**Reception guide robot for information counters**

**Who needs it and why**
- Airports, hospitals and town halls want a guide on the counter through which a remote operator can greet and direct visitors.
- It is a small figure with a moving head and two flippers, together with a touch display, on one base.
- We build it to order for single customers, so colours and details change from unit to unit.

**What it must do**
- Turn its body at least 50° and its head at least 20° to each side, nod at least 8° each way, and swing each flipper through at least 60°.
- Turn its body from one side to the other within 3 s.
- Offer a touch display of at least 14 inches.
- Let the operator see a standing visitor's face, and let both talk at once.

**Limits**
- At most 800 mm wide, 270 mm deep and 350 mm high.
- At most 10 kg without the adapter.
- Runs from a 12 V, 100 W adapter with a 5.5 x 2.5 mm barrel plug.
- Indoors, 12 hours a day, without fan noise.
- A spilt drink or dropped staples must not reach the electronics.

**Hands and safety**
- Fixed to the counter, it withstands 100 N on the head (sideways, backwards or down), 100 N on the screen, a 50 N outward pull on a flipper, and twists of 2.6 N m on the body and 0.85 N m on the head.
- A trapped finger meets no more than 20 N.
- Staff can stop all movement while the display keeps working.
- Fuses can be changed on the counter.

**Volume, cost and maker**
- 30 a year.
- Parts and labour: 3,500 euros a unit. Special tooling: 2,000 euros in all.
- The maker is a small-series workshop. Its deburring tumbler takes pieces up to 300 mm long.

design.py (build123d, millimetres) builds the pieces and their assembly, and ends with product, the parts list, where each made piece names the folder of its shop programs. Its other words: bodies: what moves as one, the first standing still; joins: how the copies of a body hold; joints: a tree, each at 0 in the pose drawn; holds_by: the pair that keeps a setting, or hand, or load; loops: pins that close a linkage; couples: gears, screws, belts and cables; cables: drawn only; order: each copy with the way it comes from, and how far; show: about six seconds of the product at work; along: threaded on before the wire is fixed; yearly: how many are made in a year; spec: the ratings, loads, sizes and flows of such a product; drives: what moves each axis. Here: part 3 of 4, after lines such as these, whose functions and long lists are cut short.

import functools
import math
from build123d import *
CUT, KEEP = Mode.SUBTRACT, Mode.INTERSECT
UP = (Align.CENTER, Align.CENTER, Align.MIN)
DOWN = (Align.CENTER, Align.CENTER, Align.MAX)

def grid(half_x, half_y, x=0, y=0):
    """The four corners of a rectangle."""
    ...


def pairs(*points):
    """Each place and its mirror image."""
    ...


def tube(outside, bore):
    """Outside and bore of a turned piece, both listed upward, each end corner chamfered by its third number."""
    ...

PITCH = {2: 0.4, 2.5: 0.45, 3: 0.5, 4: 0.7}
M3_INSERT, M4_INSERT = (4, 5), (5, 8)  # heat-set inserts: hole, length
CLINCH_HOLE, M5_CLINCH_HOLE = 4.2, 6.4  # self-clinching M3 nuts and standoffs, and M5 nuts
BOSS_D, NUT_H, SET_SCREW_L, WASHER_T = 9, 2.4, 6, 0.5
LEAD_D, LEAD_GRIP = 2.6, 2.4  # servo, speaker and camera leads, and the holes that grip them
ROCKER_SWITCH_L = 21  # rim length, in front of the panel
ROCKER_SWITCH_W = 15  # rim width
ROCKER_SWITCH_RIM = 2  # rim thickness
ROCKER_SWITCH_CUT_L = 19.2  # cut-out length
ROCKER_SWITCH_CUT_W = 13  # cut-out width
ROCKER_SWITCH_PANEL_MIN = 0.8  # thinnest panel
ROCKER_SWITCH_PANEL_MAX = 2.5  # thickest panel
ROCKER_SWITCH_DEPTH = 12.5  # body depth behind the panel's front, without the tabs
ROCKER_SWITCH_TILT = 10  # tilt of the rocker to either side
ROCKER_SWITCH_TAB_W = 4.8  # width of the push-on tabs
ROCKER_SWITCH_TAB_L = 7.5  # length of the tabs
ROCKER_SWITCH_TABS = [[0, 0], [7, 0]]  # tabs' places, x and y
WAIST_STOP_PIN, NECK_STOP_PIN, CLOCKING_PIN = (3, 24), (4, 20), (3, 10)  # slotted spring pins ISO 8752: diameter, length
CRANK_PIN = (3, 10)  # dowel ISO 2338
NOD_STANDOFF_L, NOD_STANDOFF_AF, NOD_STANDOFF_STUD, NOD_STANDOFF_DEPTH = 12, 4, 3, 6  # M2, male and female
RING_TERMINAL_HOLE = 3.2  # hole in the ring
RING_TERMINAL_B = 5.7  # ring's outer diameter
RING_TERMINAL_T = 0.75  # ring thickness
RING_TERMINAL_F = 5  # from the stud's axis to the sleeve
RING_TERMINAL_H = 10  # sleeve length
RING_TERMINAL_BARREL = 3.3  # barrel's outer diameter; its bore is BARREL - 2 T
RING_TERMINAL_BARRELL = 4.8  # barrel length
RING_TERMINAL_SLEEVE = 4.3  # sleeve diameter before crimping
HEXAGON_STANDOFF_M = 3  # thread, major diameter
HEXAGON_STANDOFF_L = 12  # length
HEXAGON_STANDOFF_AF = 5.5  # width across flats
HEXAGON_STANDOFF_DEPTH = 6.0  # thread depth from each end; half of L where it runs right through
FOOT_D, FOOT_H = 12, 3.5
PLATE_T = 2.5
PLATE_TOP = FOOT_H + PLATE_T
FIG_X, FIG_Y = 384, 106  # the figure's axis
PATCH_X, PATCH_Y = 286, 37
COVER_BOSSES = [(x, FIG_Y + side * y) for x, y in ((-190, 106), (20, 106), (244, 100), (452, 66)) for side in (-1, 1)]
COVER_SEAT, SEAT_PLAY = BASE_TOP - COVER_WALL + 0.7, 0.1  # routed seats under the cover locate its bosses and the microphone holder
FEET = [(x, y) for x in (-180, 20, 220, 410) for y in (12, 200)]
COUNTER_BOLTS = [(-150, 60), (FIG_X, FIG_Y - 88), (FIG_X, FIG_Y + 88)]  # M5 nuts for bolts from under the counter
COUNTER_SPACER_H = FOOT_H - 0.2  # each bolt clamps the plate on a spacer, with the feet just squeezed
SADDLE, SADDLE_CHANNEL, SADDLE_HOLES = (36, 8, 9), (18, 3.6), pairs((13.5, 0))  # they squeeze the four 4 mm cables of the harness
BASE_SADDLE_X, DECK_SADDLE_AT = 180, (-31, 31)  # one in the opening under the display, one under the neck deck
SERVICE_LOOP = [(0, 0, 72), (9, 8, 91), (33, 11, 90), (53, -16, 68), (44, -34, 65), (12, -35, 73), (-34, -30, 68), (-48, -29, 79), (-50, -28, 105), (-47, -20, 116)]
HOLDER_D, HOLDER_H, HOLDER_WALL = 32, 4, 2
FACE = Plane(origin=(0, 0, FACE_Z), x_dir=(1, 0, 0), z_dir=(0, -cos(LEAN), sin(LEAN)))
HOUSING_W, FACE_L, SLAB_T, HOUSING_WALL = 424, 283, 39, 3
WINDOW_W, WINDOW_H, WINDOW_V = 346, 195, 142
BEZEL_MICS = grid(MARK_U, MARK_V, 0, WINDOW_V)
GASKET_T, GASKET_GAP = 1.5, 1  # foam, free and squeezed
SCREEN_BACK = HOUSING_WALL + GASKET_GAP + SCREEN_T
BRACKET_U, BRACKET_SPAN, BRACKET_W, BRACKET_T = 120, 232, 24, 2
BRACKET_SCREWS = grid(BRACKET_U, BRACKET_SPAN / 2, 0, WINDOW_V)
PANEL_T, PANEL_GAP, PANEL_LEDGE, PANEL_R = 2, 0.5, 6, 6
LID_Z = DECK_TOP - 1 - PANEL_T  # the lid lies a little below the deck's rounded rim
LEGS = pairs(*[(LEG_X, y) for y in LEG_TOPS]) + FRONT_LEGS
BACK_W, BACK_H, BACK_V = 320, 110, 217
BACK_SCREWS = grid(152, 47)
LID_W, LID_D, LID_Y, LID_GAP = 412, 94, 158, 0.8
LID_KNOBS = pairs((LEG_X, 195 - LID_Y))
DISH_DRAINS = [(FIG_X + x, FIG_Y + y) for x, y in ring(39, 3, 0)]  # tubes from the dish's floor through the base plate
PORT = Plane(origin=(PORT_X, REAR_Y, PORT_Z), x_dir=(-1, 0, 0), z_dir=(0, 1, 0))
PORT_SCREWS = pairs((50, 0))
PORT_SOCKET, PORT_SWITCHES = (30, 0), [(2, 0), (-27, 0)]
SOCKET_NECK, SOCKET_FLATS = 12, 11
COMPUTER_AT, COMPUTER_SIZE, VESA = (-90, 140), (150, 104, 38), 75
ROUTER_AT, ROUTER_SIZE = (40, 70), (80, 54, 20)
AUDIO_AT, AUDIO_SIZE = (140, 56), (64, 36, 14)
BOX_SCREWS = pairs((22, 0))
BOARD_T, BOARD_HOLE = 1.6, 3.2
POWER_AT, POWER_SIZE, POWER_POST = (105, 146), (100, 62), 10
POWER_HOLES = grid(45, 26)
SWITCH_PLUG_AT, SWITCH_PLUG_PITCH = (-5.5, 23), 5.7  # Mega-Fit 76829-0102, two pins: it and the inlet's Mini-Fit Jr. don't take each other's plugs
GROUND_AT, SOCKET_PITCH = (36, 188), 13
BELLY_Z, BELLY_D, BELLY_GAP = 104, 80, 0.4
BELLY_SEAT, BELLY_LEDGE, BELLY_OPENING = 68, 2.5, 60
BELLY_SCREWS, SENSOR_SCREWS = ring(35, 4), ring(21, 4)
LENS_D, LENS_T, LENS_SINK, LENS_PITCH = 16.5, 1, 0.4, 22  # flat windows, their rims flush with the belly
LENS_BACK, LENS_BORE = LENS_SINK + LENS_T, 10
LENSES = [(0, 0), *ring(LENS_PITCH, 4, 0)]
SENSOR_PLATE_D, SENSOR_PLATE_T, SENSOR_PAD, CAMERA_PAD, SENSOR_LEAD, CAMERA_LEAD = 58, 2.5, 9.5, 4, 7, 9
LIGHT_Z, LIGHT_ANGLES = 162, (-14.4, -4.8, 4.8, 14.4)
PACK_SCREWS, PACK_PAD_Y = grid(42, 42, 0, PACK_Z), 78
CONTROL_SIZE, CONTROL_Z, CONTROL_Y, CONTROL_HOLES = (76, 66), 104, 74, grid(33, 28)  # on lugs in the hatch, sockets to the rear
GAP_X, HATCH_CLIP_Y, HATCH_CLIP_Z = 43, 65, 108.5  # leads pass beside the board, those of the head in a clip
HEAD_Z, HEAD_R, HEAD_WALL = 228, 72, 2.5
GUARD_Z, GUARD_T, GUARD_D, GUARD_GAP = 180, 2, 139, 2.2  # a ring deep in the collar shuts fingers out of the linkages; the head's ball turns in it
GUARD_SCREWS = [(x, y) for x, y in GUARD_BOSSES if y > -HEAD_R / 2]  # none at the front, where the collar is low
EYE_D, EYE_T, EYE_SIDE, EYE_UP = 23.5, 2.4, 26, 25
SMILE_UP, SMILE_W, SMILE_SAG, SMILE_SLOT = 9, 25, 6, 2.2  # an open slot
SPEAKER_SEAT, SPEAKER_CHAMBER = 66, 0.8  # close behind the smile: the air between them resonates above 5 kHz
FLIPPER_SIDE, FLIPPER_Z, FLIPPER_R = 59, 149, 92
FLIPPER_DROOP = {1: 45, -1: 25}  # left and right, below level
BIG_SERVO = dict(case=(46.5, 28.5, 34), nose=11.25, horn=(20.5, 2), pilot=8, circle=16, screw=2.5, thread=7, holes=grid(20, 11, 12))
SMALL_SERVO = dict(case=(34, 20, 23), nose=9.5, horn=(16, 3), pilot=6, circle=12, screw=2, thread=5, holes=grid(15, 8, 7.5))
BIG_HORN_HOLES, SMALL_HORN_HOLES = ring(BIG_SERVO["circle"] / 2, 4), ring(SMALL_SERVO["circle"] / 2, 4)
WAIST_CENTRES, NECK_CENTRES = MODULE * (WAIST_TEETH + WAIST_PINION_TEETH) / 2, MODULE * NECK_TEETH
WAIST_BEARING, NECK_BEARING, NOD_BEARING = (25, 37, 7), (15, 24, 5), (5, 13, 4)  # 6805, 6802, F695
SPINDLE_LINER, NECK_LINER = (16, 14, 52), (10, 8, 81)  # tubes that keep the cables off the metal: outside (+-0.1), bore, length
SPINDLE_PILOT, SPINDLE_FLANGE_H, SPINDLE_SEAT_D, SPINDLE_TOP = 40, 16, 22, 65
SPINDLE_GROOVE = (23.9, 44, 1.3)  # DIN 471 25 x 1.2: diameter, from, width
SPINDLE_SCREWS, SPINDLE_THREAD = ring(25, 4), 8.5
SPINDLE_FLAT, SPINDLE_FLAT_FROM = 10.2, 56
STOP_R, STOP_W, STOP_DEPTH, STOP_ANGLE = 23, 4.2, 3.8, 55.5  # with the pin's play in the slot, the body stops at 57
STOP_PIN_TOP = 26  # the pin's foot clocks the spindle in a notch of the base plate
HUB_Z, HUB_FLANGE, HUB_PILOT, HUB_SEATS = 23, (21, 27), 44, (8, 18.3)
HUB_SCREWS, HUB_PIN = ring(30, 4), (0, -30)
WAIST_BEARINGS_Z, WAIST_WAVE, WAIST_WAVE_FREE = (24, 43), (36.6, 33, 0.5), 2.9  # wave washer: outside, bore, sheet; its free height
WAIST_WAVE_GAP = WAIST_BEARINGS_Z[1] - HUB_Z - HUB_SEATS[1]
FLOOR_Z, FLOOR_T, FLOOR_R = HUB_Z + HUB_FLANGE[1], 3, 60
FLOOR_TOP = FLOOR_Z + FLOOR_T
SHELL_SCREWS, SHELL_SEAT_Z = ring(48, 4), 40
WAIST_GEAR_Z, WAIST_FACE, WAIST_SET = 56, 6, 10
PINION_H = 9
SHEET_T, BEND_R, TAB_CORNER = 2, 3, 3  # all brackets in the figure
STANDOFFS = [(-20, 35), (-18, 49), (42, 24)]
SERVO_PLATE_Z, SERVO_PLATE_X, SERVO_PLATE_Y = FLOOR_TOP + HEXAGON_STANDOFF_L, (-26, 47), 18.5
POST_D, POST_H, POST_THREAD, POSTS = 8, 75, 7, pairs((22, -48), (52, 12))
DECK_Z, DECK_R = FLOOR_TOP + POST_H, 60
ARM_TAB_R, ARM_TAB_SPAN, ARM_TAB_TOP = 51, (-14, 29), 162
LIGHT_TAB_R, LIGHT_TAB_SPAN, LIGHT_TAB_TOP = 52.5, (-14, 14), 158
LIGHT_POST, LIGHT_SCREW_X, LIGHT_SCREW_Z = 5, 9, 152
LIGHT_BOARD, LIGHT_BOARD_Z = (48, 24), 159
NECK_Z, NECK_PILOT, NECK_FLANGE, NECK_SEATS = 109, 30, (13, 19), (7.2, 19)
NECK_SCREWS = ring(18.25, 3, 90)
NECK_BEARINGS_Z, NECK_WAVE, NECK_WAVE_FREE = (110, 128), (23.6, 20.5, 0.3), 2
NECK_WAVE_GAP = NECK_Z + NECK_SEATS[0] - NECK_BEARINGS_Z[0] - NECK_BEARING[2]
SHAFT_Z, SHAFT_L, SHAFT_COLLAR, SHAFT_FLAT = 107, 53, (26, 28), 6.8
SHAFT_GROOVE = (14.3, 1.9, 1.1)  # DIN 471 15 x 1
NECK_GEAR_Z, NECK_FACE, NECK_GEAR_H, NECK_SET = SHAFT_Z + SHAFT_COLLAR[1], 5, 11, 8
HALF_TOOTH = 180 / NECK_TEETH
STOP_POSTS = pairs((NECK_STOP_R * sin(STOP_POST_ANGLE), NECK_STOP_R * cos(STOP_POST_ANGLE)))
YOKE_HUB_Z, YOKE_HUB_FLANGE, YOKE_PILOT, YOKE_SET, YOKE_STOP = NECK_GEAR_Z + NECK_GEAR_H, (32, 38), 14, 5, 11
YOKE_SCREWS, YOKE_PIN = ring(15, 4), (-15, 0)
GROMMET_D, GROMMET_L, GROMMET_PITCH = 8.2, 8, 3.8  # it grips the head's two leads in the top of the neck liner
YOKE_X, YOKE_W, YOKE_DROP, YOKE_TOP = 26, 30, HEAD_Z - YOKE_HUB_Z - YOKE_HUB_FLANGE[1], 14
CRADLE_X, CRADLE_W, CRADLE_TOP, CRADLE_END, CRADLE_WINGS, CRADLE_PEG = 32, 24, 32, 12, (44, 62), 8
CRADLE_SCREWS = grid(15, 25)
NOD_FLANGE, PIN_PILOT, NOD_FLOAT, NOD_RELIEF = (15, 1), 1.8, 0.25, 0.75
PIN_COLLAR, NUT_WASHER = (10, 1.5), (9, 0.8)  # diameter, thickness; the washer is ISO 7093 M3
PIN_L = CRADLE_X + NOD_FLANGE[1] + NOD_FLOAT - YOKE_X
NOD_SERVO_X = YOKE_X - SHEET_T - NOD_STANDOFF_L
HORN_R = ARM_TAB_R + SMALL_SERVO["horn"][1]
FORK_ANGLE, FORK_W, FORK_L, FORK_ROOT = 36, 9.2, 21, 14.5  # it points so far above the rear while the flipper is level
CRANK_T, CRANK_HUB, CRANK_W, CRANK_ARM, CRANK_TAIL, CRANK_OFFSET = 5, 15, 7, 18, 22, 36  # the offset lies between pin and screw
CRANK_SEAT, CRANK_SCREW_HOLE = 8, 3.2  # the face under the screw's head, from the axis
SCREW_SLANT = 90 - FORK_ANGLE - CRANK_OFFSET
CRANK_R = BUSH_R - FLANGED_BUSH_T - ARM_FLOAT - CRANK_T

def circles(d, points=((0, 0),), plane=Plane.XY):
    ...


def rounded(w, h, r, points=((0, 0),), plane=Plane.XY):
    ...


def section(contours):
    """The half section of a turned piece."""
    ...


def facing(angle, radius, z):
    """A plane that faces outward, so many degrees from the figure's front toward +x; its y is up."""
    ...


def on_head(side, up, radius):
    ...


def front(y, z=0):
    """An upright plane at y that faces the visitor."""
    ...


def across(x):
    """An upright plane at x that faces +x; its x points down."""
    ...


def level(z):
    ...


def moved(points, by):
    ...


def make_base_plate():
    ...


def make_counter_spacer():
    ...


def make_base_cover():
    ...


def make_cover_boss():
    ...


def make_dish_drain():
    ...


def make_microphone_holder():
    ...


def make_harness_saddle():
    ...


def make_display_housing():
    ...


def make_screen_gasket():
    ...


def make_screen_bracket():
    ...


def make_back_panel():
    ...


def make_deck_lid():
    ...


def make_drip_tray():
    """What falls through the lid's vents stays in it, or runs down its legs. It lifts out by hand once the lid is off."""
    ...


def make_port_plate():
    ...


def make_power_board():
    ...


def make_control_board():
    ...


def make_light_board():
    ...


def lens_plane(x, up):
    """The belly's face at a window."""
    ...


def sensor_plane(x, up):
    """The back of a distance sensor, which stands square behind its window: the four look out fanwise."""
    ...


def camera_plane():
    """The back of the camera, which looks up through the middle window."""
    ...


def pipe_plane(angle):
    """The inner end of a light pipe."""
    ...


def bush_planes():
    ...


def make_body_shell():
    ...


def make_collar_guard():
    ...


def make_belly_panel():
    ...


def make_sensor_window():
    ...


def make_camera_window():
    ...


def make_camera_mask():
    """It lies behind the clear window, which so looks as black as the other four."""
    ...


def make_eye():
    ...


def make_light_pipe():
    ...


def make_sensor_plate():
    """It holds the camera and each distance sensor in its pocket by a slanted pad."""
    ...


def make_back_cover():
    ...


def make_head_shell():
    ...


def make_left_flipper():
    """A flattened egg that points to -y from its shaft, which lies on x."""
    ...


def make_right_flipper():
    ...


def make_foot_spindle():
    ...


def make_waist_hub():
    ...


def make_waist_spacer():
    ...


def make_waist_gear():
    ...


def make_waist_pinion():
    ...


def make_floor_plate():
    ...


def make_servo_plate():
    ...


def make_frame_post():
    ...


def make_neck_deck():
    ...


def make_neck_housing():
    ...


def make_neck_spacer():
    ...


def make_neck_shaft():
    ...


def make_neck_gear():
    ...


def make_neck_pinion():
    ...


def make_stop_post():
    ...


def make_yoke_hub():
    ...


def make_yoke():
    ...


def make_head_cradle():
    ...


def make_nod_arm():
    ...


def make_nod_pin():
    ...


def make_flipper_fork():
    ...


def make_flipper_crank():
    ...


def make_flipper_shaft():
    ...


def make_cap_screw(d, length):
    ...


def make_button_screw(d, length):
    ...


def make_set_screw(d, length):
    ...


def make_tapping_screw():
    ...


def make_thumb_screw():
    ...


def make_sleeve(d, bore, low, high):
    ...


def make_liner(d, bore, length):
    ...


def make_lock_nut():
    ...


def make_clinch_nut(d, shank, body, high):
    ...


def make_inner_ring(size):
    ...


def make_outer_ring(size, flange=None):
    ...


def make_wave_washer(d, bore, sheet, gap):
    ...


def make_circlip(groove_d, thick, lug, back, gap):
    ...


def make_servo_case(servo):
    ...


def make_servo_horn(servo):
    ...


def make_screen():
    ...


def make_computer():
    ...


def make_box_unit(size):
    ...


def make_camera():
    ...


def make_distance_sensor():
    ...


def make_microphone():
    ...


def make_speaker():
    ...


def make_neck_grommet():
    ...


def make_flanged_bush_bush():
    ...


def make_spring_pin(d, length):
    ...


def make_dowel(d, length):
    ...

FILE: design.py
def make_ring_terminal_terminal():
    with BuildPart() as terminal:
        with BuildSketch():
            Circle(RING_TERMINAL_B / 2)
            with Locations((RING_TERMINAL_F / 2 - 0.1, 0)):
                Rectangle(RING_TERMINAL_F - 0.2, 0.85 * RING_TERMINAL_BARREL)  # the neck, which runs into the barrel
            Circle(RING_TERMINAL_HOLE / 2, mode=Mode.SUBTRACT)
        extrude(amount=RING_TERMINAL_T)
        with BuildSketch(Plane.YZ.offset(RING_TERMINAL_F - 0.8)):
            with Locations((0, RING_TERMINAL_BARREL / 2)):
                Circle(RING_TERMINAL_BARREL / 2)
                Circle(RING_TERMINAL_BARREL / 2 - RING_TERMINAL_T, mode=Mode.SUBTRACT)
        extrude(amount=RING_TERMINAL_BARRELL)
    return terminal.part


def make_ring_terminal_sleeve():
    with BuildPart() as sleeve:
        with BuildSketch(Plane.YZ.offset(RING_TERMINAL_F)):
            with Locations((0, RING_TERMINAL_BARREL / 2)):
                Circle(RING_TERMINAL_SLEEVE / 2)
                Circle(RING_TERMINAL_BARREL / 2 + 0.03, mode=Mode.SUBTRACT)
        extrude(amount=RING_TERMINAL_H)
        fillet(sleeve.edges().filter_by(GeomType.CIRCLE).group_by(Axis.X)[-1].sort_by(SortBy.RADIUS)[-1], 0.2)
    return sleeve.part


def make_rubber_foot():
    with BuildPart() as foot:
        Cone(FOOT_D / 2 - 0.8, FOOT_D / 2, FOOT_H, align=DOWN)
        fillet(foot.edges().group_by(Axis.Z)[0], 1.1)
    return foot.part


def make_socket():
    with BuildPart() as socket:
        Cylinder(SOCKET_NECK / 2, 14, align=DOWN)
        Box(SOCKET_NECK, SOCKET_FLATS, 28, mode=KEEP)
        Cylinder(6.9, 2, align=UP)
        extrude(circles(6.3, plane=level(2)), amount=-10, mode=CUT)
        extrude(circles(2.45, plane=level(-8)), amount=9)
        extrude(rounded(2.2, 0.5, 0, [(0, -3), (0, 3)], level(-14)), amount=-4.5)
    return socket.part


def make_socket_nut():
    with BuildPart() as nut:
        with BuildSketch():
            RegularPolygon(7, 6, major_radius=False)
            Circle(SOCKET_NECK / 2, mode=CUT)
        extrude(amount=-3)
    return nut.part


def make_rocker_switch_housing():
    with BuildPart() as housing:
        with Locations((0, 0, ROCKER_SWITCH_RIM / 2)):
            Box(ROCKER_SWITCH_L, ROCKER_SWITCH_W, ROCKER_SWITCH_RIM)
        fillet(housing.edges().filter_by(Axis.Z), 1)
        chamfer(housing.faces().sort_by(Axis.Z)[-1].edges(), 0.5)
        with Locations((0, 0, -ROCKER_SWITCH_DEPTH / 2)):
            Box(ROCKER_SWITCH_CUT_L - 0.3, ROCKER_SWITCH_CUT_W - 0.3, ROCKER_SWITCH_DEPTH)
        with BuildSketch(Plane.XZ):  # snap wedges at both ends; their slopes take every panel thickness
            end = ROCKER_SWITCH_CUT_L / 2 - 0.2
            Polygon((end, -ROCKER_SWITCH_PANEL_MIN), (end + 0.75, -ROCKER_SWITCH_PANEL_MAX - 0.4), (end, -ROCKER_SWITCH_DEPTH * 0.65), align=None)
            mirror(about=Plane.YZ)
        extrude(amount=ROCKER_SWITCH_CUT_W * 0.22, both=True)
        with Locations((0, 0, -2.5 - ROCKER_SWITCH_L / 10)):  # well for the rocker
            Box(ROCKER_SWITCH_CUT_L - 2.3, ROCKER_SWITCH_CUT_W - 1.7, ROCKER_SWITCH_L, align=(Align.CENTER, Align.CENTER, Align.MIN), mode=Mode.SUBTRACT)
        with Locations(Location((0, 0, ROCKER_SWITCH_RIM / 2), (90, 0, 0))):
            Cylinder(0.65, ROCKER_SWITCH_CUT_W - 0.8, mode=Mode.SUBTRACT)  # the rocker's pivots snap in here
        with Locations(*[(x, y, -ROCKER_SWITCH_DEPTH - ROCKER_SWITCH_TAB_L / 2) for x, y in ROCKER_SWITCH_TABS]):
            Box(0.8, ROCKER_SWITCH_TAB_W, ROCKER_SWITCH_TAB_L)
        with Locations(*[Location((x, y, -ROCKER_SWITCH_DEPTH - ROCKER_SWITCH_TAB_L * 0.6), (0, 90, 0)) for x, y in ROCKER_SWITCH_TABS]):
            Cylinder(ROCKER_SWITCH_TAB_W / 7, 2, mode=Mode.SUBTRACT)
    return housing.part


def make_rocker_switch_rocker():
    r, slope = ROCKER_SWITCH_CUT_L / 2 - 1.3, math.tan(math.radians(ROCKER_SWITCH_TILT))
    top = ROCKER_SWITCH_RIM / 2 + 0.3  # height of the V's bottom above the pivot
    with BuildPart() as level:
        with BuildSketch(Plane.XZ):
            Circle(r)
            Polygon((0, top), (r, top + r * slope), (r, -2), (-r, -2), (-r, top + r * slope), align=None, mode=Mode.INTERSECT)
        extrude(amount=ROCKER_SWITCH_CUT_W / 2 - 1, both=True)
        with Locations(Location((0, 0, 0), (90, 0, 0))):
            Cylinder(0.6, ROCKER_SWITCH_CUT_W - 0.9)
        with BuildSketch(Plane(Location((0.55 * r, 0, top + 0.55 * r * slope), (0, -ROCKER_SWITCH_TILT, 0)))):
            Rectangle(r * 0.4, 0.6)  # I: on
        extrude(amount=-0.2, mode=Mode.SUBTRACT)
        with BuildSketch(Plane(Location((-0.55 * r, 0, top + 0.55 * r * slope), (0, ROCKER_SWITCH_TILT, 0)))):
            Circle(r * 0.2)  # O: off
            Circle(r * 0.2 - 0.5, mode=Mode.SUBTRACT)
        extrude(amount=-0.2, mode=Mode.SUBTRACT)
    with BuildPart() as rocker:
        with Locations(Location((0, 0, ROCKER_SWITCH_RIM / 2), (0, -ROCKER_SWITCH_TILT, 0))):
            add(level.part)
    return rocker.part


def make_hexagon_standoff_standoff():
    up = (Align.CENTER, Align.CENTER, Align.MIN)
    with BuildPart() as standoff:
        Cylinder(0.59 * HEXAGON_STANDOFF_AF, HEXAGON_STANDOFF_L, align=up)
        chamfer(standoff.edges().filter_by(GeomType.CIRCLE), 0.08 * HEXAGON_STANDOFF_AF)  # turned ends, which cut the hexagon's corners
        with BuildSketch():
            RegularPolygon(HEXAGON_STANDOFF_AF / 2, 6, major_radius=False, rotation=30)
        extrude(amount=HEXAGON_STANDOFF_L, mode=Mode.INTERSECT)
        with Locations((0, 0, 0), (0, 0, HEXAGON_STANDOFF_L - HEXAGON_STANDOFF_DEPTH)):
            Cylinder(HEXAGON_STANDOFF_M / 2, HEXAGON_STANDOFF_DEPTH, align=up, mode=Mode.SUBTRACT)  # threads, at their major diameter
    return standoff.part


def make_nod_standoff():
    undercut = 1.5 * PITCH[2]
    with BuildPart() as standoff:
        with BuildSketch():
            RegularPolygon(NOD_STANDOFF_AF / 2, 6, major_radius=False)
        extrude(amount=NOD_STANDOFF_L)
        extrude(circles(2, plane=level(NOD_STANDOFF_L)), amount=-NOD_STANDOFF_DEPTH, mode=CUT)
        revolve(section(tube([(2, -NOD_STANDOFF_STUD, 0.2), (2, -undercut), (1.5, -undercut), (1.5, 0)], [])), Axis.Z)
    return standoff.part


# ======== Where things stand
FIGURE = Pos(FIG_X, FIG_Y, 0)
HEAD = FIGURE * Pos(0, 0, HEAD_Z)
OVER = Rot(180, 0, 0)
SIDES = (1, -1)  # the figure's left, which is +x, and its right
BELLY = front(-BELLY_SEAT, BELLY_Z)
CAMERA, MIDDLE_WINDOW = FIGURE * camera_plane().location, FIGURE * lens_plane(*LENSES[0]).offset(-LENS_BACK).location
WAIST_SERVO = FIGURE * Pos(0, WAIST_CENTRES, SERVO_PLATE_Z + SHEET_T) * OVER
NECK_SERVO = FIGURE * Pos(0, -NECK_CENTRES, DECK_Z)
NOD_SERVO = HEAD * across(NOD_SERVO_X).location
NOD_SIDES = [HEAD * Pos(side * YOKE_X, 0, 0) * Rot(0, side * 90, 0) for side in SIDES]
ARM_SERVOS = [FIGURE * facing(side * FLIPPER_SIDE, ARM_TAB_R, FLIPPER_Z).location * Rot(0, 0, 90 - side * 90) for side in SIDES]

FORKS = [FIGURE * facing(side * FLIPPER_SIDE, HORN_R, FLIPPER_Z).location * Rot(0, 0, side * (FLIPPER_DROOP[side] + FORK_ANGLE - 90)) for side in SIDES]
ARM_SHAFTS = [FIGURE * facing(side * FLIPPER_SIDE, CRANK_R, FLIPPER_Z).location * Rot(0, 0, side * (FLIPPER_DROOP[side] - SCREW_SLANT)) for side in SIDES]
CRANKS = [ARM_SHAFTS[0], ARM_SHAFTS[1] * Pos(0, 0, CRANK_T) * Rot(0, 180, 0)]  # one piece, turned over for the right side
FLIPPERS = [FIGURE * Rot(0, 0, side * (FLIPPER_SIDE - 90)) * Pos(side * FLIPPER_R, 0, FLIPPER_Z) * Rot(FLIPPER_DROOP[side], 0, 0) for side in SIDES]
DECK_SADDLE = FIGURE * Pos(*DECK_SADDLE_AT, DECK_Z)
SADDLES = [Pos(BASE_SADDLE_X, FIG_Y, PLATE_TOP) * Rot(0, 0, 90), DECK_SADDLE * OVER]
SPEAKER = HEAD * on_head(0, SMILE_UP, SPEAKER_SEAT).location
LIGHT_FACE = FIGURE * facing(0, LIGHT_TAB_R, 0).location
LIGHT_SCREWS = pairs((LIGHT_SCREW_X, LIGHT_SCREW_Z))
CONTROL = FIGURE * facing(180, CONTROL_Y, CONTROL_Z).location
LINER_TOP = SHAFT_Z - 1 + NECK_LINER[2]
POWER = Pos(*POWER_AT, FOOT_H + POWER_POST)
GROUND = Pos(*GROUND_AT, FOOT_H + POWER_POST)
BACK = FACE.offset(PANEL_T - SLAB_T).location * Pos(0, BACK_V) * Rot(0, 180, 0)
LID = Pos(0, LID_Y, LID_Z)
SCREEN_REAR = FACE.offset(-SCREEN_BACK).location * Rot(0, 180, 0)
SWITCHES = [PORT.location * Pos(x, y, PANEL_T) for x, y in PORT_SWITCHES]

# Sockets on the boards: x, y, turn
POWER_PLUGS = {"inlet": (-26, 23, 0), "switch": (*SWITCH_PLUG_AT, -90), "stop": (30, 24, 0), "computer": (-30, -23, 0), "screen": (-12, -23, 0), "figure": (28, -23, 0)}
CONTROL_PLUGS = {"power": (18, 18, 90), "host": (18, 7.5, 90), "line": (18, -3.5, 90), "feed": (18, -16.5, 90), "camera": (26.5, -19, 90),
                 "right": (16, 28, 0), "lights": (0, 28, 0), "left": (-16, 28, 0),
                 "neck": (-26.5, 18.5, 90), "nod": (-26.5, 8.5, 90), "speaker": (-26.5, 0.5, 90), "waist": (-26.5, -9, 90), "sensors": (-26.5, -20.5, 90)}
LIGHT_PLUG = (0, 7)


def spots(place, points, z=0):
    return [place * Pos(x, y, z) for x, y in points]


def under(place, points, z):
    """Places for screws that go in from below."""
    return [spot * OVER for spot in spots(place, points, z)]


if __name__ == "__main__":
    floor = Location()
    m2x5, m2x6, m2x12, m25x8, m3x8, m3x10, m3x16 = (make_cap_screw(*size) for size in ((2, 5), (2, 6), (2, 12), (2.5, 8), (3, 8), (3, 10), (3, 16)))
    b3x6, b3x8, b4x10 = (make_button_screw(*size) for size in ((3, 6), (3, 8), (4, 10)))
    set3, set4, tapping = make_set_screw(3, SET_SCREW_L), make_set_screw(4, SET_SCREW_L), make_tapping_screw()
    insert3, insert4 = make_sleeve(M3_INSERT[0], 3, -M3_INSERT[1], 0), make_sleeve(M4_INSERT[0], 4, -M4_INSERT[1], 0)
    foot, boss, bracket, microphone, knob = make_rubber_foot(), make_cover_boss(), make_screen_bracket(), make_microphone(), make_thumb_screw()
    switch, rocker, saddle = make_rocker_switch_housing(), make_rocker_switch_rocker(), make_harness_saddle()
    power_post, light_post = make_sleeve(CLINCH_HOLE, 3, 0, POWER_POST), make_sleeve(CLINCH_HOLE, 3, 0, LIGHT_POST)
    post, stop_post, standoff, bush = make_frame_post(), make_stop_post(), make_hexagon_standoff_standoff(), make_flanged_bush_bush()
    clinch, counter_nut = make_clinch_nut(3, CLINCH_HOLE, 6.3, 1.5), make_clinch_nut(5, M5_CLINCH_HOLE, 8.7, 2)
    waist_inner, waist_outer, neck_inner, neck_outer = (make(size) for size in (WAIST_BEARING, NECK_BEARING) for make in (make_inner_ring, make_outer_ring))
    case, horn, fork, crank, shaft = make_servo_case(SMALL_SERVO), make_servo_horn(SMALL_SERVO), make_flipper_fork(), make_flipper_crank(), make_flipper_shaft()
    spacer, clocking_pin, crank_pin, nod_standoff = make_counter_spacer(), make_spring_pin(*CLOCKING_PIN), make_dowel(*CRANK_PIN), make_nod_standoff()
    nod_pin, nod_inner, nod_outer, washer, lock_nut = make_nod_pin(), make_inner_ring(NOD_BEARING), make_outer_ring(NOD_BEARING, NOD_FLANGE), make_sleeve(7, 3.2, 0, WASHER_T), make_lock_nut()
    eye, window, pipe, sensor = make_eye(), make_sensor_window(), make_light_pipe(), make_distance_sensor()
    nut_washer = make_sleeve(NUT_WASHER[0], 3.2, 0, NUT_WASHER[1])
    dish_drain = make_dish_drain()
    horn_h = SMALL_SERVO["horn"][1]
    neck_pinion = NECK_SERVO * Pos(0, 0, horn_h) * Rot(0, 0, HALF_TOOTH)
    waist_pinion = FIGURE * Pos(0, WAIST_CENTRES, WAIST_GEAR_Z)
    nod_bearings = [place * Pos(0, 0, PIN_L - NOD_FLOAT) * OVER for place in NOD_SIDES]
    nod_seat = NOD_SERVO * Pos(0, 0, NOD_STANDOFF_L)
    assembly = Compound(children=[
        Pos(0, 0, FOOT_H) * make_base_plate(),  # Base plate-1
        *[place * foot for place in spots(floor, FEET, FOOT_H)],  # Rubber foot
        *[place * counter_nut for place in spots(floor, COUNTER_BOLTS, PLATE_TOP)],  # Counter nut
        *[place * spacer for place in spots(floor, COUNTER_BOLTS, FOOT_H - COUNTER_SPACER_H)],  # Counter spacer
        floor * make_base_cover(),  # Base cover-1
        *[place * boss for place in spots(floor, COVER_BOSSES, PLATE_TOP)],  # Cover boss
        *[place * insert3 for place in under(floor, COVER_BOSSES, PLATE_TOP)],  # Boss insert
        *[place * b3x8 for place in under(floor, COVER_BOSSES, FOOT_H)],  # Cover screw
        *[place * dish_drain for place in spots(floor, DISH_DRAINS, PLATE_TOP)],  # Dish drain
        Pos(PATCH_X, PATCH_Y, COVER_SEAT) * make_microphone_holder(),  # Microphone holder-1
        *[place * microphone for place in spots(FACE.location, BEZEL_MICS, -HOUSING_WALL)],  # Microphone
        Pos(PATCH_X, PATCH_Y, COVER_SEAT - HOLDER_H) * microphone,  # Microphone-5
        *[place * saddle for place in SADDLES],  # Harness saddle
        *[place * tapping for seat, sheet in zip(SADDLES, (PLATE_T, SHEET_T)) for place in under(seat, SADDLE_HOLES, -sheet)],  # Saddle screw
        Pos(*COMPUTER_AT, PLATE_TOP) * make_computer(),  # Computer-1
        *[place * b4x10 for place in under(floor, grid(VESA / 2, VESA / 2, *COMPUTER_AT), FOOT_H)],  # Computer screw
        Pos(*ROUTER_AT, PLATE_TOP) * make_box_unit(ROUTER_SIZE),  # Router-1
        Pos(*AUDIO_AT, PLATE_TOP) * make_box_unit(AUDIO_SIZE),  # Audio unit-1
        *[place * b3x8 for place in under(floor, moved(BOX_SCREWS, ROUTER_AT) + moved(BOX_SCREWS, AUDIO_AT), FOOT_H)],  # Unit screw
        *[place * power_post for place in spots(POWER, POWER_HOLES, -POWER_POST)],  # Power board post
        POWER * make_power_board(),  # Power board-1
        *[place * b3x6 for place in spots(POWER, POWER_HOLES, BOARD_T)],  # Power board screw
        GROUND * Pos(0, 0, -POWER_POST) * power_post,  # Ground post-1
        GROUND * make_ring_terminal_terminal(),  # Ground terminal-1
        GROUND * make_ring_terminal_sleeve(),  # Ground sleeve-1
        GROUND * Pos(0, 0, RING_TERMINAL_T) * b3x6,  # Ground screw-1
        floor * make_display_housing(),  # Display housing-1
        *[place * insert4 for place in under(floor, LEGS, PLATE_TOP)],  # Leg insert
        *[place * b4x10 for place in under(floor, LEGS, FOOT_H)],  # Leg screw
        FACE.location * Pos(0, WINDOW_V, -HOUSING_WALL - GASKET_GAP) * make_screen_gasket(),  # Screen gasket-1
        FACE.location * Pos(0, WINDOW_V, -SCREEN_BACK) * make_screen(),  # Touch screen-1
        *[place * insert3 for place in spots(SCREEN_REAR, BRACKET_SCREWS)],  # Bracket insert
        *[place * bracket for place in spots(SCREEN_REAR, pairs((BRACKET_U, WINDOW_V)))],  # Screen bracket
        *[place * b3x8 for place in spots(SCREEN_REAR, BRACKET_SCREWS, BRACKET_T)],  # Bracket screw
        BACK * make_back_panel(),  # Back panel-1
        *[place * insert3 for place in spots(BACK, BACK_SCREWS)],  # Panel insert
        *[place * b3x8 for place in spots(BACK, BACK_SCREWS, PANEL_T)],  # Panel screw
        floor * make_drip_tray(),  # Drip tray-1
        LID * make_deck_lid(),  # Deck lid-1
        *[place * insert3 for place in spots(LID, LID_KNOBS)],  # Lid insert
        *[place * knob for place in spots(LID, LID_KNOBS, PANEL_T)],  # Thumb screw
        PORT.location * make_port_plate(),  # Port plate-1
        *[place * insert3 for place in spots(PORT.location, PORT_SCREWS)],  # Port insert
        *[place * b3x8 for place in spots(PORT.location, PORT_SCREWS, PANEL_T)],  # Port screw
        PORT.location * Pos(*PORT_SOCKET, PANEL_T) * make_socket(),  # Power socket-1
        PORT.location * Pos(*PORT_SOCKET) * make_socket_nut(),  # Socket nut-1
        *[place * switch for place in SWITCHES],  # Switch housing
        *[place * rocker for place in SWITCHES],  # Switch rocker

        FIGURE * Pos(0, 0, PLATE_TOP) * make_foot_spindle(),  # Foot spindle-1
        *[place * b4x10 for place in under(FIGURE, SPINDLE_SCREWS, FOOT_H)],  # Spindle screw
        *[FIGURE * Pos(0, 0, z) * waist_inner for z in WAIST_BEARINGS_Z],  # Waist inner ring
        *[FIGURE * Pos(0, 0, z) * waist_outer for z in WAIST_BEARINGS_Z],  # Waist outer ring
        FIGURE * Pos(0, 0, HUB_Z + HUB_SEATS[1]) * make_wave_washer(*WAIST_WAVE, WAIST_WAVE_GAP),  # Waist wave washer-1
        FIGURE * Pos(0, 0, PLATE_TOP + SPINDLE_GROOVE[1]) * make_circlip(SPINDLE_GROOVE[0], 1.2, 4.4, 3, 4.2),  # Waist circlip-1
        FIGURE * Pos(0, 0, HUB_Z) * make_waist_hub(),  # Waist hub-1
        FIGURE * Pos(0, -STOP_R, STOP_PIN_TOP) * Rot(0, 0, 90) * make_spring_pin(*WAIST_STOP_PIN),  # Waist stop pin-1
        FIGURE * Pos(0, 0, WAIST_BEARINGS_Z[0] + WAIST_BEARING[2]) * make_waist_spacer(),  # Waist spacer-1
        FIGURE * Pos(0, 0, PLATE_TOP + SPINDLE_TOP + 1) * make_liner(*SPINDLE_LINER),  # Spindle liner-1
        FIGURE * Pos(0, 0, FLOOR_Z) * make_floor_plate(),  # Floor plate-1
        *[place * m3x8 for place in spots(FIGURE, HUB_SCREWS, FLOOR_TOP)],  # Hub screw
        FIGURE * Pos(*HUB_PIN, FLOOR_TOP) * clocking_pin,  # Clocking pin-1
        *[place * clinch for place in spots(FIGURE, SHELL_SCREWS, FLOOR_TOP)],  # Clinch nut
        FIGURE * Pos(0, 0, WAIST_GEAR_Z) * make_waist_gear(),  # Waist gear-1
        FIGURE * front(-SPINDLE_FLAT - SET_SCREW_L, WAIST_GEAR_Z + WAIST_SET).location * set4,  # Waist set screw-1
        *[place * standoff for place in spots(FIGURE, STANDOFFS, FLOOR_TOP)],  # Standoff
        *[place * post for place in spots(FIGURE, POSTS, FLOOR_TOP)],  # Frame post
        *[place * m3x8 for place in under(FIGURE, STANDOFFS + POSTS, FLOOR_Z)],  # Floor screw
        FIGURE * Pos(0, 0, SERVO_PLATE_Z) * make_servo_plate(),  # Servo plate-1
        *[place * b3x6 for place in spots(FIGURE, STANDOFFS, SERVO_PLATE_Z + SHEET_T)],  # Servo plate screw
        WAIST_SERVO * make_servo_case(BIG_SERVO),  # Waist servo-1
        WAIST_SERVO * make_servo_horn(BIG_SERVO),  # Waist horn-1
        *[place * m25x8 for place in spots(WAIST_SERVO, BIG_SERVO["holes"], SHEET_T)],  # Waist servo screw
        waist_pinion * make_waist_pinion(),  # Waist pinion-1
        *[place * m2x12 for place in under(waist_pinion, BIG_HORN_HOLES, 0)],  # Waist pinion screw

        FIGURE * Pos(0, 0, DECK_Z) * make_neck_deck(),  # Neck deck-1
        *[place * m3x8 for place in spots(FIGURE, POSTS, DECK_Z + SHEET_T)],  # Deck screw
        FIGURE * Pos(0, 0, NECK_Z) * make_neck_housing(),  # Neck housing-1
        *[place * b3x8 for place in spots(FIGURE, NECK_SCREWS, DECK_Z + SHEET_T)],  # Neck housing screw
        *[FIGURE * Pos(0, 0, z) * neck_inner for z in NECK_BEARINGS_Z],  # Neck inner ring
        *[FIGURE * Pos(0, 0, z) * neck_outer for z in NECK_BEARINGS_Z],  # Neck outer ring
        FIGURE * Pos(0, 0, NECK_BEARINGS_Z[0] + NECK_BEARING[2]) * make_wave_washer(*NECK_WAVE, NECK_WAVE_GAP),  # Neck wave washer-1
        FIGURE * Pos(0, 0, NECK_BEARINGS_Z[0] - 1) * make_circlip(SHAFT_GROOVE[0], 1, 3.6, 2.2, 3.3),  # Neck circlip-1
        FIGURE * Pos(0, 0, NECK_BEARINGS_Z[0] + NECK_BEARING[2]) * make_neck_spacer(),  # Neck spacer-1
        FIGURE * Pos(0, 0, LINER_TOP) * make_liner(*NECK_LINER),  # Neck liner-1
        FIGURE * Pos(0, 0, LINER_TOP) * make_neck_grommet(),  # Neck grommet-1
        FIGURE * Pos(0, 0, SHAFT_Z) * make_neck_shaft(),  # Neck shaft-1
        FIGURE * Pos(0, 0, NECK_GEAR_Z) * make_neck_gear(),  # Neck gear-1
        FIGURE * facing(180, SHAFT_FLAT + SET_SCREW_L, NECK_GEAR_Z + NECK_SET).location * set3,  # Neck set screw-1
        *[place * case for place in (NECK_SERVO, NOD_SERVO, *ARM_SERVOS)],  # Servo
        *[place * horn for place in (neck_pinion * Pos(0, 0, -horn_h), NOD_SERVO, *[seat * Pos(0, 0, -horn_h) for seat in FORKS])],  # Horn
        *[place * m2x6 for seat in (NECK_SERVO, nod_seat, *ARM_SERVOS) for place in spots(seat, SMALL_SERVO["holes"], SHEET_T)],  # Servo screw
        neck_pinion * make_neck_pinion(),  # Neck pinion-1
        *[place * m2x12 for place in spots(neck_pinion, SMALL_HORN_HOLES, PINION_H)],  # Neck pinion screw
        *[place * stop_post for place in spots(FIGURE, STOP_POSTS, DECK_Z + SHEET_T)],  # Stop post
        *[place * b4x10 for place in under(FIGURE, STOP_POSTS, DECK_Z)],  # Stop post screw
        *[place * light_post for place in spots(LIGHT_FACE, LIGHT_SCREWS)],  # Light board post
        LIGHT_FACE * Pos(0, LIGHT_BOARD_Z, LIGHT_POST) * make_light_board(),  # Light board-1
        *[place * b3x6 for place in spots(LIGHT_FACE, LIGHT_SCREWS, LIGHT_POST + BOARD_T)],  # Light board screw

        *[place * fork for place in FORKS],  # Flipper fork
        *[place * m2x5 for seat in FORKS for place in spots(seat, SMALL_HORN_HOLES, SHEET_T)],  # Fork screw
        *[place * crank for place in CRANKS],  # Flipper crank
        *[place * Pos(0, CRANK_ARM) * crank_pin for place in FORKS],  # Crank pin
        *[place * facing(180, CRANK_SEAT, CRANK_T / 2).location * m3x10 for place in CRANKS],  # Crank screw
        *[place * shaft for place in ARM_SHAFTS],  # Flipper shaft
        FLIPPERS[0] * make_left_flipper(),  # Left flipper-1
        FLIPPERS[1] * make_right_flipper(),  # Right flipper-1

        FIGURE * make_body_shell(),  # Body shell-1
        *[place * m3x16 for place in under(FIGURE, SHELL_SCREWS, SHELL_SEAT_Z)],  # Shell screw
        *[FIGURE * plane.location * OVER * bush for plane in bush_planes()],  # Flipper bush
        *[FIGURE * pipe_plane(angle).location * pipe for angle in LIGHT_ANGLES],  # Light pipe
        FIGURE * Pos(0, 0, GUARD_Z) * make_collar_guard(),  # Collar guard-1
        *[place * tapping for place in spots(FIGURE, GUARD_SCREWS, GUARD_Z + GUARD_T)],  # Guard screw
        FIGURE * make_belly_panel(),  # Belly panel-1
        *[FIGURE * lens_plane(*at).offset(-LENS_BACK).location * window for at in LENSES[1:]],  # Sensor window
        MIDDLE_WINDOW * make_camera_window(),  # Camera window-1
        MIDDLE_WINDOW * Pos(0, 0, -LENS_T) * make_camera_mask(),  # Camera mask-1
        CAMERA * make_camera(),  # Camera-1
        *[FIGURE * sensor_plane(*at).location * sensor for at in LENSES[1:]],  # Distance sensor
        FIGURE * make_sensor_plate(),  # Sensor plate-1
        *[place * tapping for place in under(FIGURE * BELLY.location, SENSOR_SCREWS, -SENSOR_PLATE_T)],  # Sensor screw
        *[place * tapping for place in under(FIGURE * BELLY.location, BELLY_SCREWS, -BELLY_LEDGE)],  # Belly screw
        FIGURE * make_back_cover(),  # Back cover-1
        *[place * insert3 for place in under(FIGURE * front(PACK_PAD_Y).location, PACK_SCREWS, 0)],  # Shell insert
        *[place * m3x8 for place in under(FIGURE * front(PACK_PAD_Y).location, PACK_SCREWS, -3)],  # Back cover screw
        CONTROL * make_control_board(),  # Control board-1
        *[place * insert3 for place in spots(CONTROL, CONTROL_HOLES)],  # Control board insert
        *[place * b3x6 for place in spots(CONTROL, CONTROL_HOLES, BOARD_T)],  # Control board screw

        FIGURE * Pos(0, 0, YOKE_HUB_Z) * make_yoke_hub(),  # Yoke hub-1
        FIGURE * facing(180, SHAFT_FLAT + SET_SCREW_L, YOKE_HUB_Z + YOKE_SET).location * set4,  # Yoke set screw-1
        FIGURE * facing(180, NECK_BEARING[0] / 2 + 0.3 + NECK_STOP_PIN[1], YOKE_HUB_Z + YOKE_STOP).location * Rot(0, 0, 90) * make_spring_pin(*NECK_STOP_PIN),  # Neck stop pin-1
        HEAD * Pos(*YOKE_PIN, SHEET_T + 1 - YOKE_DROP) * clocking_pin,  # Clocking pin-2
        HEAD * make_yoke(),  # Yoke-1
        *[place * m3x8 for place in spots(HEAD, YOKE_SCREWS, SHEET_T - YOKE_DROP)],  # Yoke screw
        HEAD * make_head_cradle(),  # Head cradle-1
        *[place * nod_standoff for place in spots(NOD_SERVO, SMALL_SERVO["holes"])],  # Nod standoff
        NOD_SERVO * Pos(0, 0, horn_h) * make_nod_arm(),  # Nod arm-1
        *[place * m2x5 for place in spots(NOD_SERVO, SMALL_HORN_HOLES, horn_h + SHEET_T)],  # Nod horn screw
        *[place * nod_pin for place in NOD_SIDES],  # Nod pin
        *[place * nod_inner for place in nod_bearings],  # Nod inner ring
        *[place * nod_outer for place in nod_bearings],  # Nod outer ring
        *[place * Pos(0, 0, PIN_L) * washer for place in NOD_SIDES],  # Nod washer
        *[place * Pos(0, 0, PIN_L + WASHER_T) * m3x16 for place in NOD_SIDES],  # Nod screw
        *[place * Pos(0, 0, -SHEET_T) * OVER * nut_washer for place in NOD_SIDES],  # Nut washer
        *[place * Pos(0, 0, -SHEET_T - NUT_WASHER[1]) * OVER * lock_nut for place in NOD_SIDES],  # Nod nut
        HEAD * make_head_shell(),  # Head shell-1
        *[place * insert3 for place in under(HEAD, CRADLE_SCREWS, CRADLE_TOP)],  # Head insert
        *[place * m3x8 for place in under(HEAD, CRADLE_SCREWS, CRADLE_TOP - SHEET_T)],  # Head screw
        *[HEAD * on_head(side * EYE_SIDE, EYE_UP, HEAD_R - EYE_T).location * eye for side in SIDES],  # Eye
        SPEAKER * make_speaker(),  # Speaker-1
    ])


# ======== The product
def copies(name, last, first=1):
    return [f"{name}-{k}" for k in range(first, last + 1)]


def made(folder, material, finish, **more):
    return {"folder": folder, "material": material, "finish": finish, **more}


def unit(name, material, finish, grams, **more):
    return {"bought": name, "material": material, "finish": finish, "grams": grams, **more}


def tapped(d, points, start, end):
    return [{"male": False, "d": d, "pitch": PITCH[d], "from": [x, y, start], "to": [x, y, end]} for x, y in points]


def joined(how, to, *names):
    return [[name, to, how] for group in names for name in ([group] if isinstance(group, str) else group)]


def put(names, way=None, travel=30, **more):
    return {"put": [names] if isinstance(names, str) else names, **({"from": list(way), "travel": travel} if way else {}), **more}


def group(name, *steps):
    return {"group": name, "steps": list(steps)}


def way_of(place, axis=(0, 0, 1)):
    """A direction of that place, in the product's frame."""
    return [round(v, 6) for v in (place * Pos(*axis)).position - place.position]


def point(place, x=0, y=0, z=0):
    return [round(v, 3) for v in (place * Pos(x, y, z)).position]


def cable(d, finish, *through):
    """through: body, point, and the direction there, which otherwise follows the neighbours."""
    out = []
    for k, (body, at, *way) in enumerate(through):
        before, after = Vector(through[max(k - 1, 0)][1]), Vector(through[min(k + 1, len(through) - 1)][1])
        heading = Vector(way[0]) if way else (after - Vector(at)).normalized() + (Vector(at) - before).normalized()
        out.append([body, list(at), [round(v, 3) for v in heading.normalized()]])
    return {"d": d, "finish": finish, "through": out}


def twin(d, finish, aside, *through):
    """Two leads side by side; the return is black."""
    shifted = lambda side: [(body, [round(v + side * a * d / 2, 3) for v, a in zip(at, aside)], *way) for body, at, *way in through]
    return [cable(d, finish, *shifted(1)), cable(d, "black plastic", *shifted(-1))]


RIGHT, LEFT, REAR, FRONT, ABOVE, BELOW = (1, 0, 0), (-1, 0, 0), (0, 1, 0), (0, -1, 0), (0, 0, 1), (0, 0, -1)
BEHIND, DOWN_FACE, ASLANT = tuple(-FACE.z_dir), tuple(-FACE.y_dir), (0.8, 0.8, 0.8)
ARM_AXES = [way_of(place) for place in ARM_SERVOS]
fig = functools.partial(point, FIGURE)
slab = lambda u, v, depth: point(FACE.location, u, v, -depth)
power_plug = lambda name, pin=0: point(POWER * Pos(pin, 0), *POWER_PLUGS[name][:2], BOARD_T)
control_plug = lambda name: point(CONTROL, *CONTROL_PLUGS[name][:2], BOARD_T)
servo_plug = lambda place, servo, side: point(place, servo["case"][0] / 2 - 3, side * (servo["case"][1] / 2 - 5), 5 - servo["case"][2])
computer_plug = lambda k: [COMPUTER_AT[0] + COMPUTER_SIZE[0] / 2 - 6, COMPUTER_AT[1] + SOCKET_PITCH * k, PLATE_TOP + 14]
box_plug = lambda at, size: [at[0] - size[0] / 2 + 5, at[1], PLATE_TOP + 7]
audio_plug = lambda y: [AUDIO_AT[0] + AUDIO_SIZE[0] / 2, AUDIO_AT[1] + y, PLATE_TOP + 7]
HARNESS_D, PLUG_TOP = 4, BOARD_T + 10
HARNESS = {"power": (1.5, -1.5), "host": (0.5, -0.5), "feed": (-0.5, 1.5), "line": (-1.5, 0.5)}  # each cable's place side by side, in the base's saddle and in the deck's


def to_socket(name):
    """Past the nearest edge of the control board, and in a half turn to a plug on its back."""
    x, y, turn = CONTROL_PLUGS[name]
    gap, out = ((math.copysign(GAP_X, x), y), (math.copysign(1, -x), 0, 0)) if turn else ((x, y + 6.4 * LEAD_D), FRONT)
    apex = point(CONTROL, (gap[0] + x) / 2, (gap[1] + y) / 2, PLUG_TOP + math.dist(gap, (x, y)) / 2)
    return [("body", point(CONTROL, *gap), REAR), ("body", point(CONTROL, *gap, PLUG_TOP), REAR), ("body", apex, way_of(CONTROL, out)), ("body", point(CONTROL, x, y, PLUG_TOP), FRONT), ("body", control_plug(name), FRONT)]


def service_loop(x, y):
    """The way round the loop of the cable that leaves the spindle so far from its axis."""
    middle, out = [Vector(at) for at in SERVICE_LOOP], [("body", fig(x, y, SERVICE_LOOP[0][2]), ABOVE)]
    offset, was = Vector(x, y), Vector(ABOVE)
    for before, at, after in zip(middle, middle[1:], [*middle[2:], Vector(*DECK_SADDLE_AT, DECK_Z - HARNESS_D / 2)]):
        way = ((at - before).normalized() + (after - at).normalized()).normalized()
        offset, was = offset.rotate(Axis((0, 0, 0), was.cross(way)), was.get_angle(way)), way
        out.append(("body", fig(*(at + offset)), tuple(way)))
    return out


def harness(name):
    """Through the base's saddle and the duct, up the spindle, round the service loop, and through the deck's saddle."""
    (aside, on_deck), low = [place * (HARNESS_D + 0.2) for place in HARNESS[name]], PLATE_TOP + HARNESS_D / 2
    x, y = (2.4 if abs(aside) > HARNESS_D else -2.4), math.copysign(2.4, aside)
    return [*[("base", [BASE_SADDLE_X + end * SADDLE[1] / 2, FIG_Y + aside, low], RIGHT) for end in (-1, 1)], ("base", fig(-30, aside, low), RIGHT), ("base", fig(x - 14, (aside + y) / 2 if x > 0 else y, low), RIGHT),
            ("base", fig(x, y, low + 14), ABOVE), ("base", fig(x, y, 45), ABOVE), *service_loop(x, y),
            *[("body", point(DECK_SADDLE, on_deck, end * SADDLE[1] / 2, -HARNESS_D / 2), REAR) for end in (-1, 1)], *to_socket(name)]


def down_the_neck(name, side):
    """From the grommet down the liner, and through the clip in the hatch."""
    y, z = side * GROMMET_PITCH / 2, CONTROL_Z + CONTROL_PLUGS[name][1]
    return [("neck", fig(0, y, LINER_TOP + 1.5), BELOW), ("neck", fig(0, y, LINER_TOP - GROMMET_L), BELOW), ("body", fig(0, y, SHAFT_Z - 1), BELOW), ("body", fig(12, y, 95), RIGHT),
            ("body", fig(36 - y, 16, z - 4)), ("body", fig(GAP_X, HATCH_CLIP_Y - 10, z), REAR), *to_socket(name)]


WHITE, SILVER, ZINC = "white paint", "aluminium", "zinc steel"
ALUMINIUM, SHEET, STRONG_SHEET = "aluminium 6061-T6", "aluminium 5052-H32", "structural steel S355"
BIG = "bus servo 12 V 1.3 A, metal gears 258:1, 1.4 N m stall, 57 rpm, 12-bit absolute encoder, 46.5 x 28.5 x 34"
SMALL = "bus servo 12 V 0.8 A, metal gears 288:1, 0.9 N m stall, 65 rpm, 12-bit absolute encoder, stored current limit, 34 x 20 x 23"
ROCKER = "rectangular rocker switch 21 x 15, cut-out 19.2 x 13, 1-pole, 10 A"
SOCKET = "locking DC barrel socket, panel 5.5 x 2.5, M12, 24 V 10 A"
TERMINAL = "crimp ring terminal M3, red, 0.5-1.5 mm2"
FLANGED = "flanged ball bearing F695ZZ 5 x 13 x 4"

FASTENERS = {
    "ISO4762 M2x5": ["Nod horn screw", "Fork screw"], "ISO4762 M2x6": ["Servo screw"], "ISO4762 M2x12": ["Waist pinion screw", "Neck pinion screw"],
    "ISO4762 M2.5x8": ["Waist servo screw"], "ISO4762 M3x8": ["Hub screw", "Floor screw", "Deck screw", "Back cover screw", "Yoke screw", "Head screw"],
    "ISO4762 M3x16": ["Shell screw", "Nod screw"], "ISO10511 M3": ["Nod nut"], "ISO7089 M3": ["Nod washer"], "ISO2338 3x10": ["Crank pin"],
    "ISO7380 M3x6": ["Power board screw", "Servo plate screw", "Light board screw", "Control board screw", "Ground screw"],
    "ISO7380 M3x8": ["Cover screw", "Unit screw", "Bracket screw", "Panel screw", "Port screw", "Neck housing screw"],
    "ISO7380 M4x10": ["Computer screw", "Leg screw", "Spindle screw", "Stop post screw"], "TAPPING 2.9x9.5": ["Sensor screw", "Belly screw", "Saddle screw", "Guard screw"],
    "ISO4762 M3x10": ["Crank screw"], "ISO4026 M3x6": ["Neck set screw"], "ISO4026 M4x6": ["Waist set screw", "Yoke set screw"],
    "INSERT M3x5": ["Boss insert", "Bracket insert", "Panel insert", "Lid insert", "Port insert", "Shell insert", "Control board insert", "Head insert"], "INSERT M4x8": ["Leg insert"],
    "CLINCH M3": ["Clinch nut"], "CLINCH M5": ["Counter nut"], "STANDOFF M3x10": ["Power board post", "Ground post"], "STANDOFF M3x5": ["Light board post"],
    "BEARING 6805": ["Waist inner ring", "Waist outer ring"], "BEARING 6802": ["Neck inner ring", "Neck outer ring"]}

product = {
    "name": "Reception guide robot",
    "yearly": 30,
    "pieces": {
        "Base plate": made("base_plate", "steel DC01", WHITE),
        "Counter spacer": made("counter_spacer", ALUMINIUM, SILVER),
        "Base cover": made("base_cover", "ABS", "white plastic"),
        "Cover boss": made("cover_boss", "ABS", "white plastic"),
        "Dish drain": made("dish_drain", "ABS", "white plastic"),
        "Microphone holder": made("microphone_holder", "PA12", "black plastic"),
        "Harness saddle": made("harness_saddle", "PA12", "black plastic"),
        "Display housing": made("display_housing", "PA12", WHITE),
        "Screen gasket": made("screen_gasket", "foam", "black foam"),
        "Screen bracket": made("screen_bracket", "steel DC01", ZINC),
        "Back panel": made("back_panel", SHEET, WHITE),
        "Deck lid": made("deck_lid", SHEET, WHITE),
        "Drip tray": made("drip_tray", "PA12", "black paint"),
        "Port plate": made("port_plate", SHEET, WHITE),
        "Power board": made("power_board", "FR4", "green"),
        "Control board": made("control_board", "FR4", "green"),
        "Light board": made("light_board", "FR4", "green"),
        "Foot spindle": made("foot_spindle", ALUMINIUM, SILVER),
        "Waist hub": made("waist_hub", ALUMINIUM, SILVER),
        "Waist spacer": made("waist_spacer", ALUMINIUM, SILVER),
        "Waist gear": made("waist_gear", ALUMINIUM, SILVER),
        "Waist pinion": made("waist_pinion", "brass C360", "brass"),
        "Floor plate": made("floor_plate", SHEET, SILVER),
        "Servo plate": made("servo_plate", SHEET, SILVER),
        "Frame post": made("frame_post", ALUMINIUM, SILVER),
        "Neck deck": made("neck_deck", STRONG_SHEET, ZINC),
        "Stop post": made("stop_post", ALUMINIUM, SILVER),
        "Neck housing": made("neck_housing", ALUMINIUM, SILVER),
        "Neck shaft": made("neck_shaft", "stainless steel 303", "stainless steel"),
        "Neck spacer": made("neck_spacer", ALUMINIUM, SILVER),
        "Neck gear": made("neck_gear", ALUMINIUM, SILVER),
        "Neck pinion": made("neck_pinion", "acetal (POM)", "white plastic"),
        "Yoke hub": made("yoke_hub", ALUMINIUM, SILVER),
        "Yoke": made("yoke", STRONG_SHEET, ZINC),
        "Head cradle": made("head_cradle", STRONG_SHEET, ZINC),
        "Nod arm": made("nod_arm", STRONG_SHEET, ZINC),
        "Nod pin": made("nod_pin", "stainless steel 303", "stainless steel"),
        "Flipper fork": made("flipper_fork", STRONG_SHEET, ZINC),
        "Flipper crank": made("flipper_crank", STRONG_SHEET, ZINC),
        "Flipper shaft": made("flipper_shaft", "stainless steel 303", "stainless steel"),
        "Left flipper": made("left_flipper", "PA12", "#b4b2ae paint"),
        "Right flipper": made("right_flipper", "PA12", "#b4b2ae paint"),
        "Body shell": made("body_shell", "PA12", WHITE),
        "Collar guard": made("collar_guard", "ABS", "black plastic"),
        "Belly panel": made("belly_panel", "PA12", "#b4b2ae paint"),
        "Sensor window": made("sensor_window", "acrylic", "black plastic"),
        "Camera window": made("camera_window", "acrylic", "clear"),
        "Camera mask": made("camera_mask", "acrylic", "black plastic"),
        "Sensor plate": made("sensor_plate", "PA12", "black plastic"),
        "Light pipe": made("light_pipe", "acrylic", "#20e8a0 plastic"),
        "Back cover": made("back_cover", "PA12", WHITE),
        "Head shell": made("head_shell", "PA12", WHITE),
        "Eye": made("eye", "acrylic", "black plastic"),
        "Waist servo": unit(BIG, "pbt", "black plastic", 53, threads=tapped(2.5, BIG_SERVO["holes"], 0, -BIG_SERVO["thread"])),
        "Waist horn": unit(BIG, "aluminium", "black plastic", 4, threads=tapped(2, BIG_HORN_HOLES, 2, -2)),
        "Servo": unit(SMALL, "pbt", "black plastic", 21, threads=tapped(2, SMALL_SERVO["holes"], 0, -SMALL_SERVO["thread"])),
        "Horn": unit(SMALL, "aluminium", "black plastic", 2, threads=tapped(2, SMALL_HORN_HOLES, 3, -1)),
        "Nod inner ring": unit(FLANGED, "bearing steel", "bright steel", 0.7),
        "Nod outer ring": unit(FLANGED, "bearing steel", "bright steel", 2.1),
        "Nut washer": unit("large or penny washer ISO7093 M3, 9 x 0.8, zinc steel", "mild steel", ZINC, 0.35),
        "Waist wave washer": unit(f"wave spring washer for bearing 6805, 36.6 x 33 x 0.5, three waves, free height {WAIST_WAVE_FREE}, 50 N at {WAIST_WAVE_GAP:.1f}", "spring steel", "bright steel", 0.8, flexible=True),
        "Neck wave washer": unit(f"wave spring washer for bearing 6802, 23.6 x 20.5 x 0.3, three waves, free height {NECK_WAVE_FREE}, 25 N at {NECK_WAVE_GAP:.1f}", "spring steel", "bright steel", 0.25, flexible=True),
        "Waist circlip": unit("shaft circlip DIN 471 25 x 1.2, groove 23.9 x 1.3", "spring steel", "blackened spring steel", 1.8),
        "Neck circlip": unit("shaft circlip DIN 471 15 x 1, groove 14.3 x 1.1", "spring steel", "blackened spring steel", 0.7),
        "Waist stop pin": unit("slotted spring pin ISO 8752 3 x 24, heavy duty, 6.32 kN", "spring steel", "oiled spring steel", 0.796, flexible=True),
        "Neck stop pin": unit("slotted spring pin ISO 8752 4 x 20, heavy duty, 11.24 kN", "spring steel", "oiled spring steel", 1.172, flexible=True),
        "Clocking pin": unit("slotted spring pin ISO 8752 3 x 10, heavy duty, 6.32 kN", "spring steel", "oiled spring steel", 0.326, flexible=True),
        "Flipper bush": unit("flanged plain bush 8 x 10 x 10, flange 15, plastic", "filled pa6 with solid lubricant", "dark grey plastic", 0.55),
        "Ground terminal": unit(TERMINAL, "copper, tinned", "tin", 0.42),
        "Ground sleeve": unit(TERMINAL, "pvc", "red plastic", 0.08),
        "Spindle liner": unit("polyamide tube 16 x 14, 52 long", "nylon", "black plastic", 2.5),
        "Neck liner": unit("polyamide tube 10 x 8, 81 long", "nylon", "black plastic", 2),
        "Standoff": unit("hexagon standoff M3 x 12, female-female, 5.5 across flats, brass", "brass", "brass", 2.1, threads=tapped(3, [(0, 0)], 0, 6) + tapped(3, [(0, 0)], 12, 6)),
        "Thumb screw": unit("low knurled thumb screw M3 x 8, nylon head 12 x 5", "nylon", "white plastic", 1, threads=[{"male": True, "d": 3, "pitch": 0.5, "from": [0, 0, 0], "to": [0, 0, -8]}]),
        "Nod standoff": unit("male-female hexagon standoff M2 x 12 + 3, 4 across flats, brass", "brass", "brass", 1.3,
                             threads=[{"male": True, "d": 2, "pitch": PITCH[2], "from": [0, 0, -0.6], "to": [0, 0, -NOD_STANDOFF_STUD]}, *tapped(2, [(0, 0)], NOD_STANDOFF_L, NOD_STANDOFF_L - NOD_STANDOFF_DEPTH)]),
        "Neck grommet": unit("slit cable grommet for a bore of 8, two holes for leads of 2.6", "rubber", "black rubber", 0.5),
        "Rubber foot": unit("self-adhesive rubber foot 12 x 3.5, 2 kg", "polyurethane", "black rubber", 0.4),
        "Touch screen": unit("open-frame touch monitor 15.6 inch, 12 V 10 W, HDMI and USB", "glass", "#141c2c plastic", 1300),
        "Computer": unit("fanless box computer 12 V 15 W, VESA 75", "aluminium", "black paint", 750, threads=tapped(4, grid(VESA / 2, VESA / 2), 0, 9)),
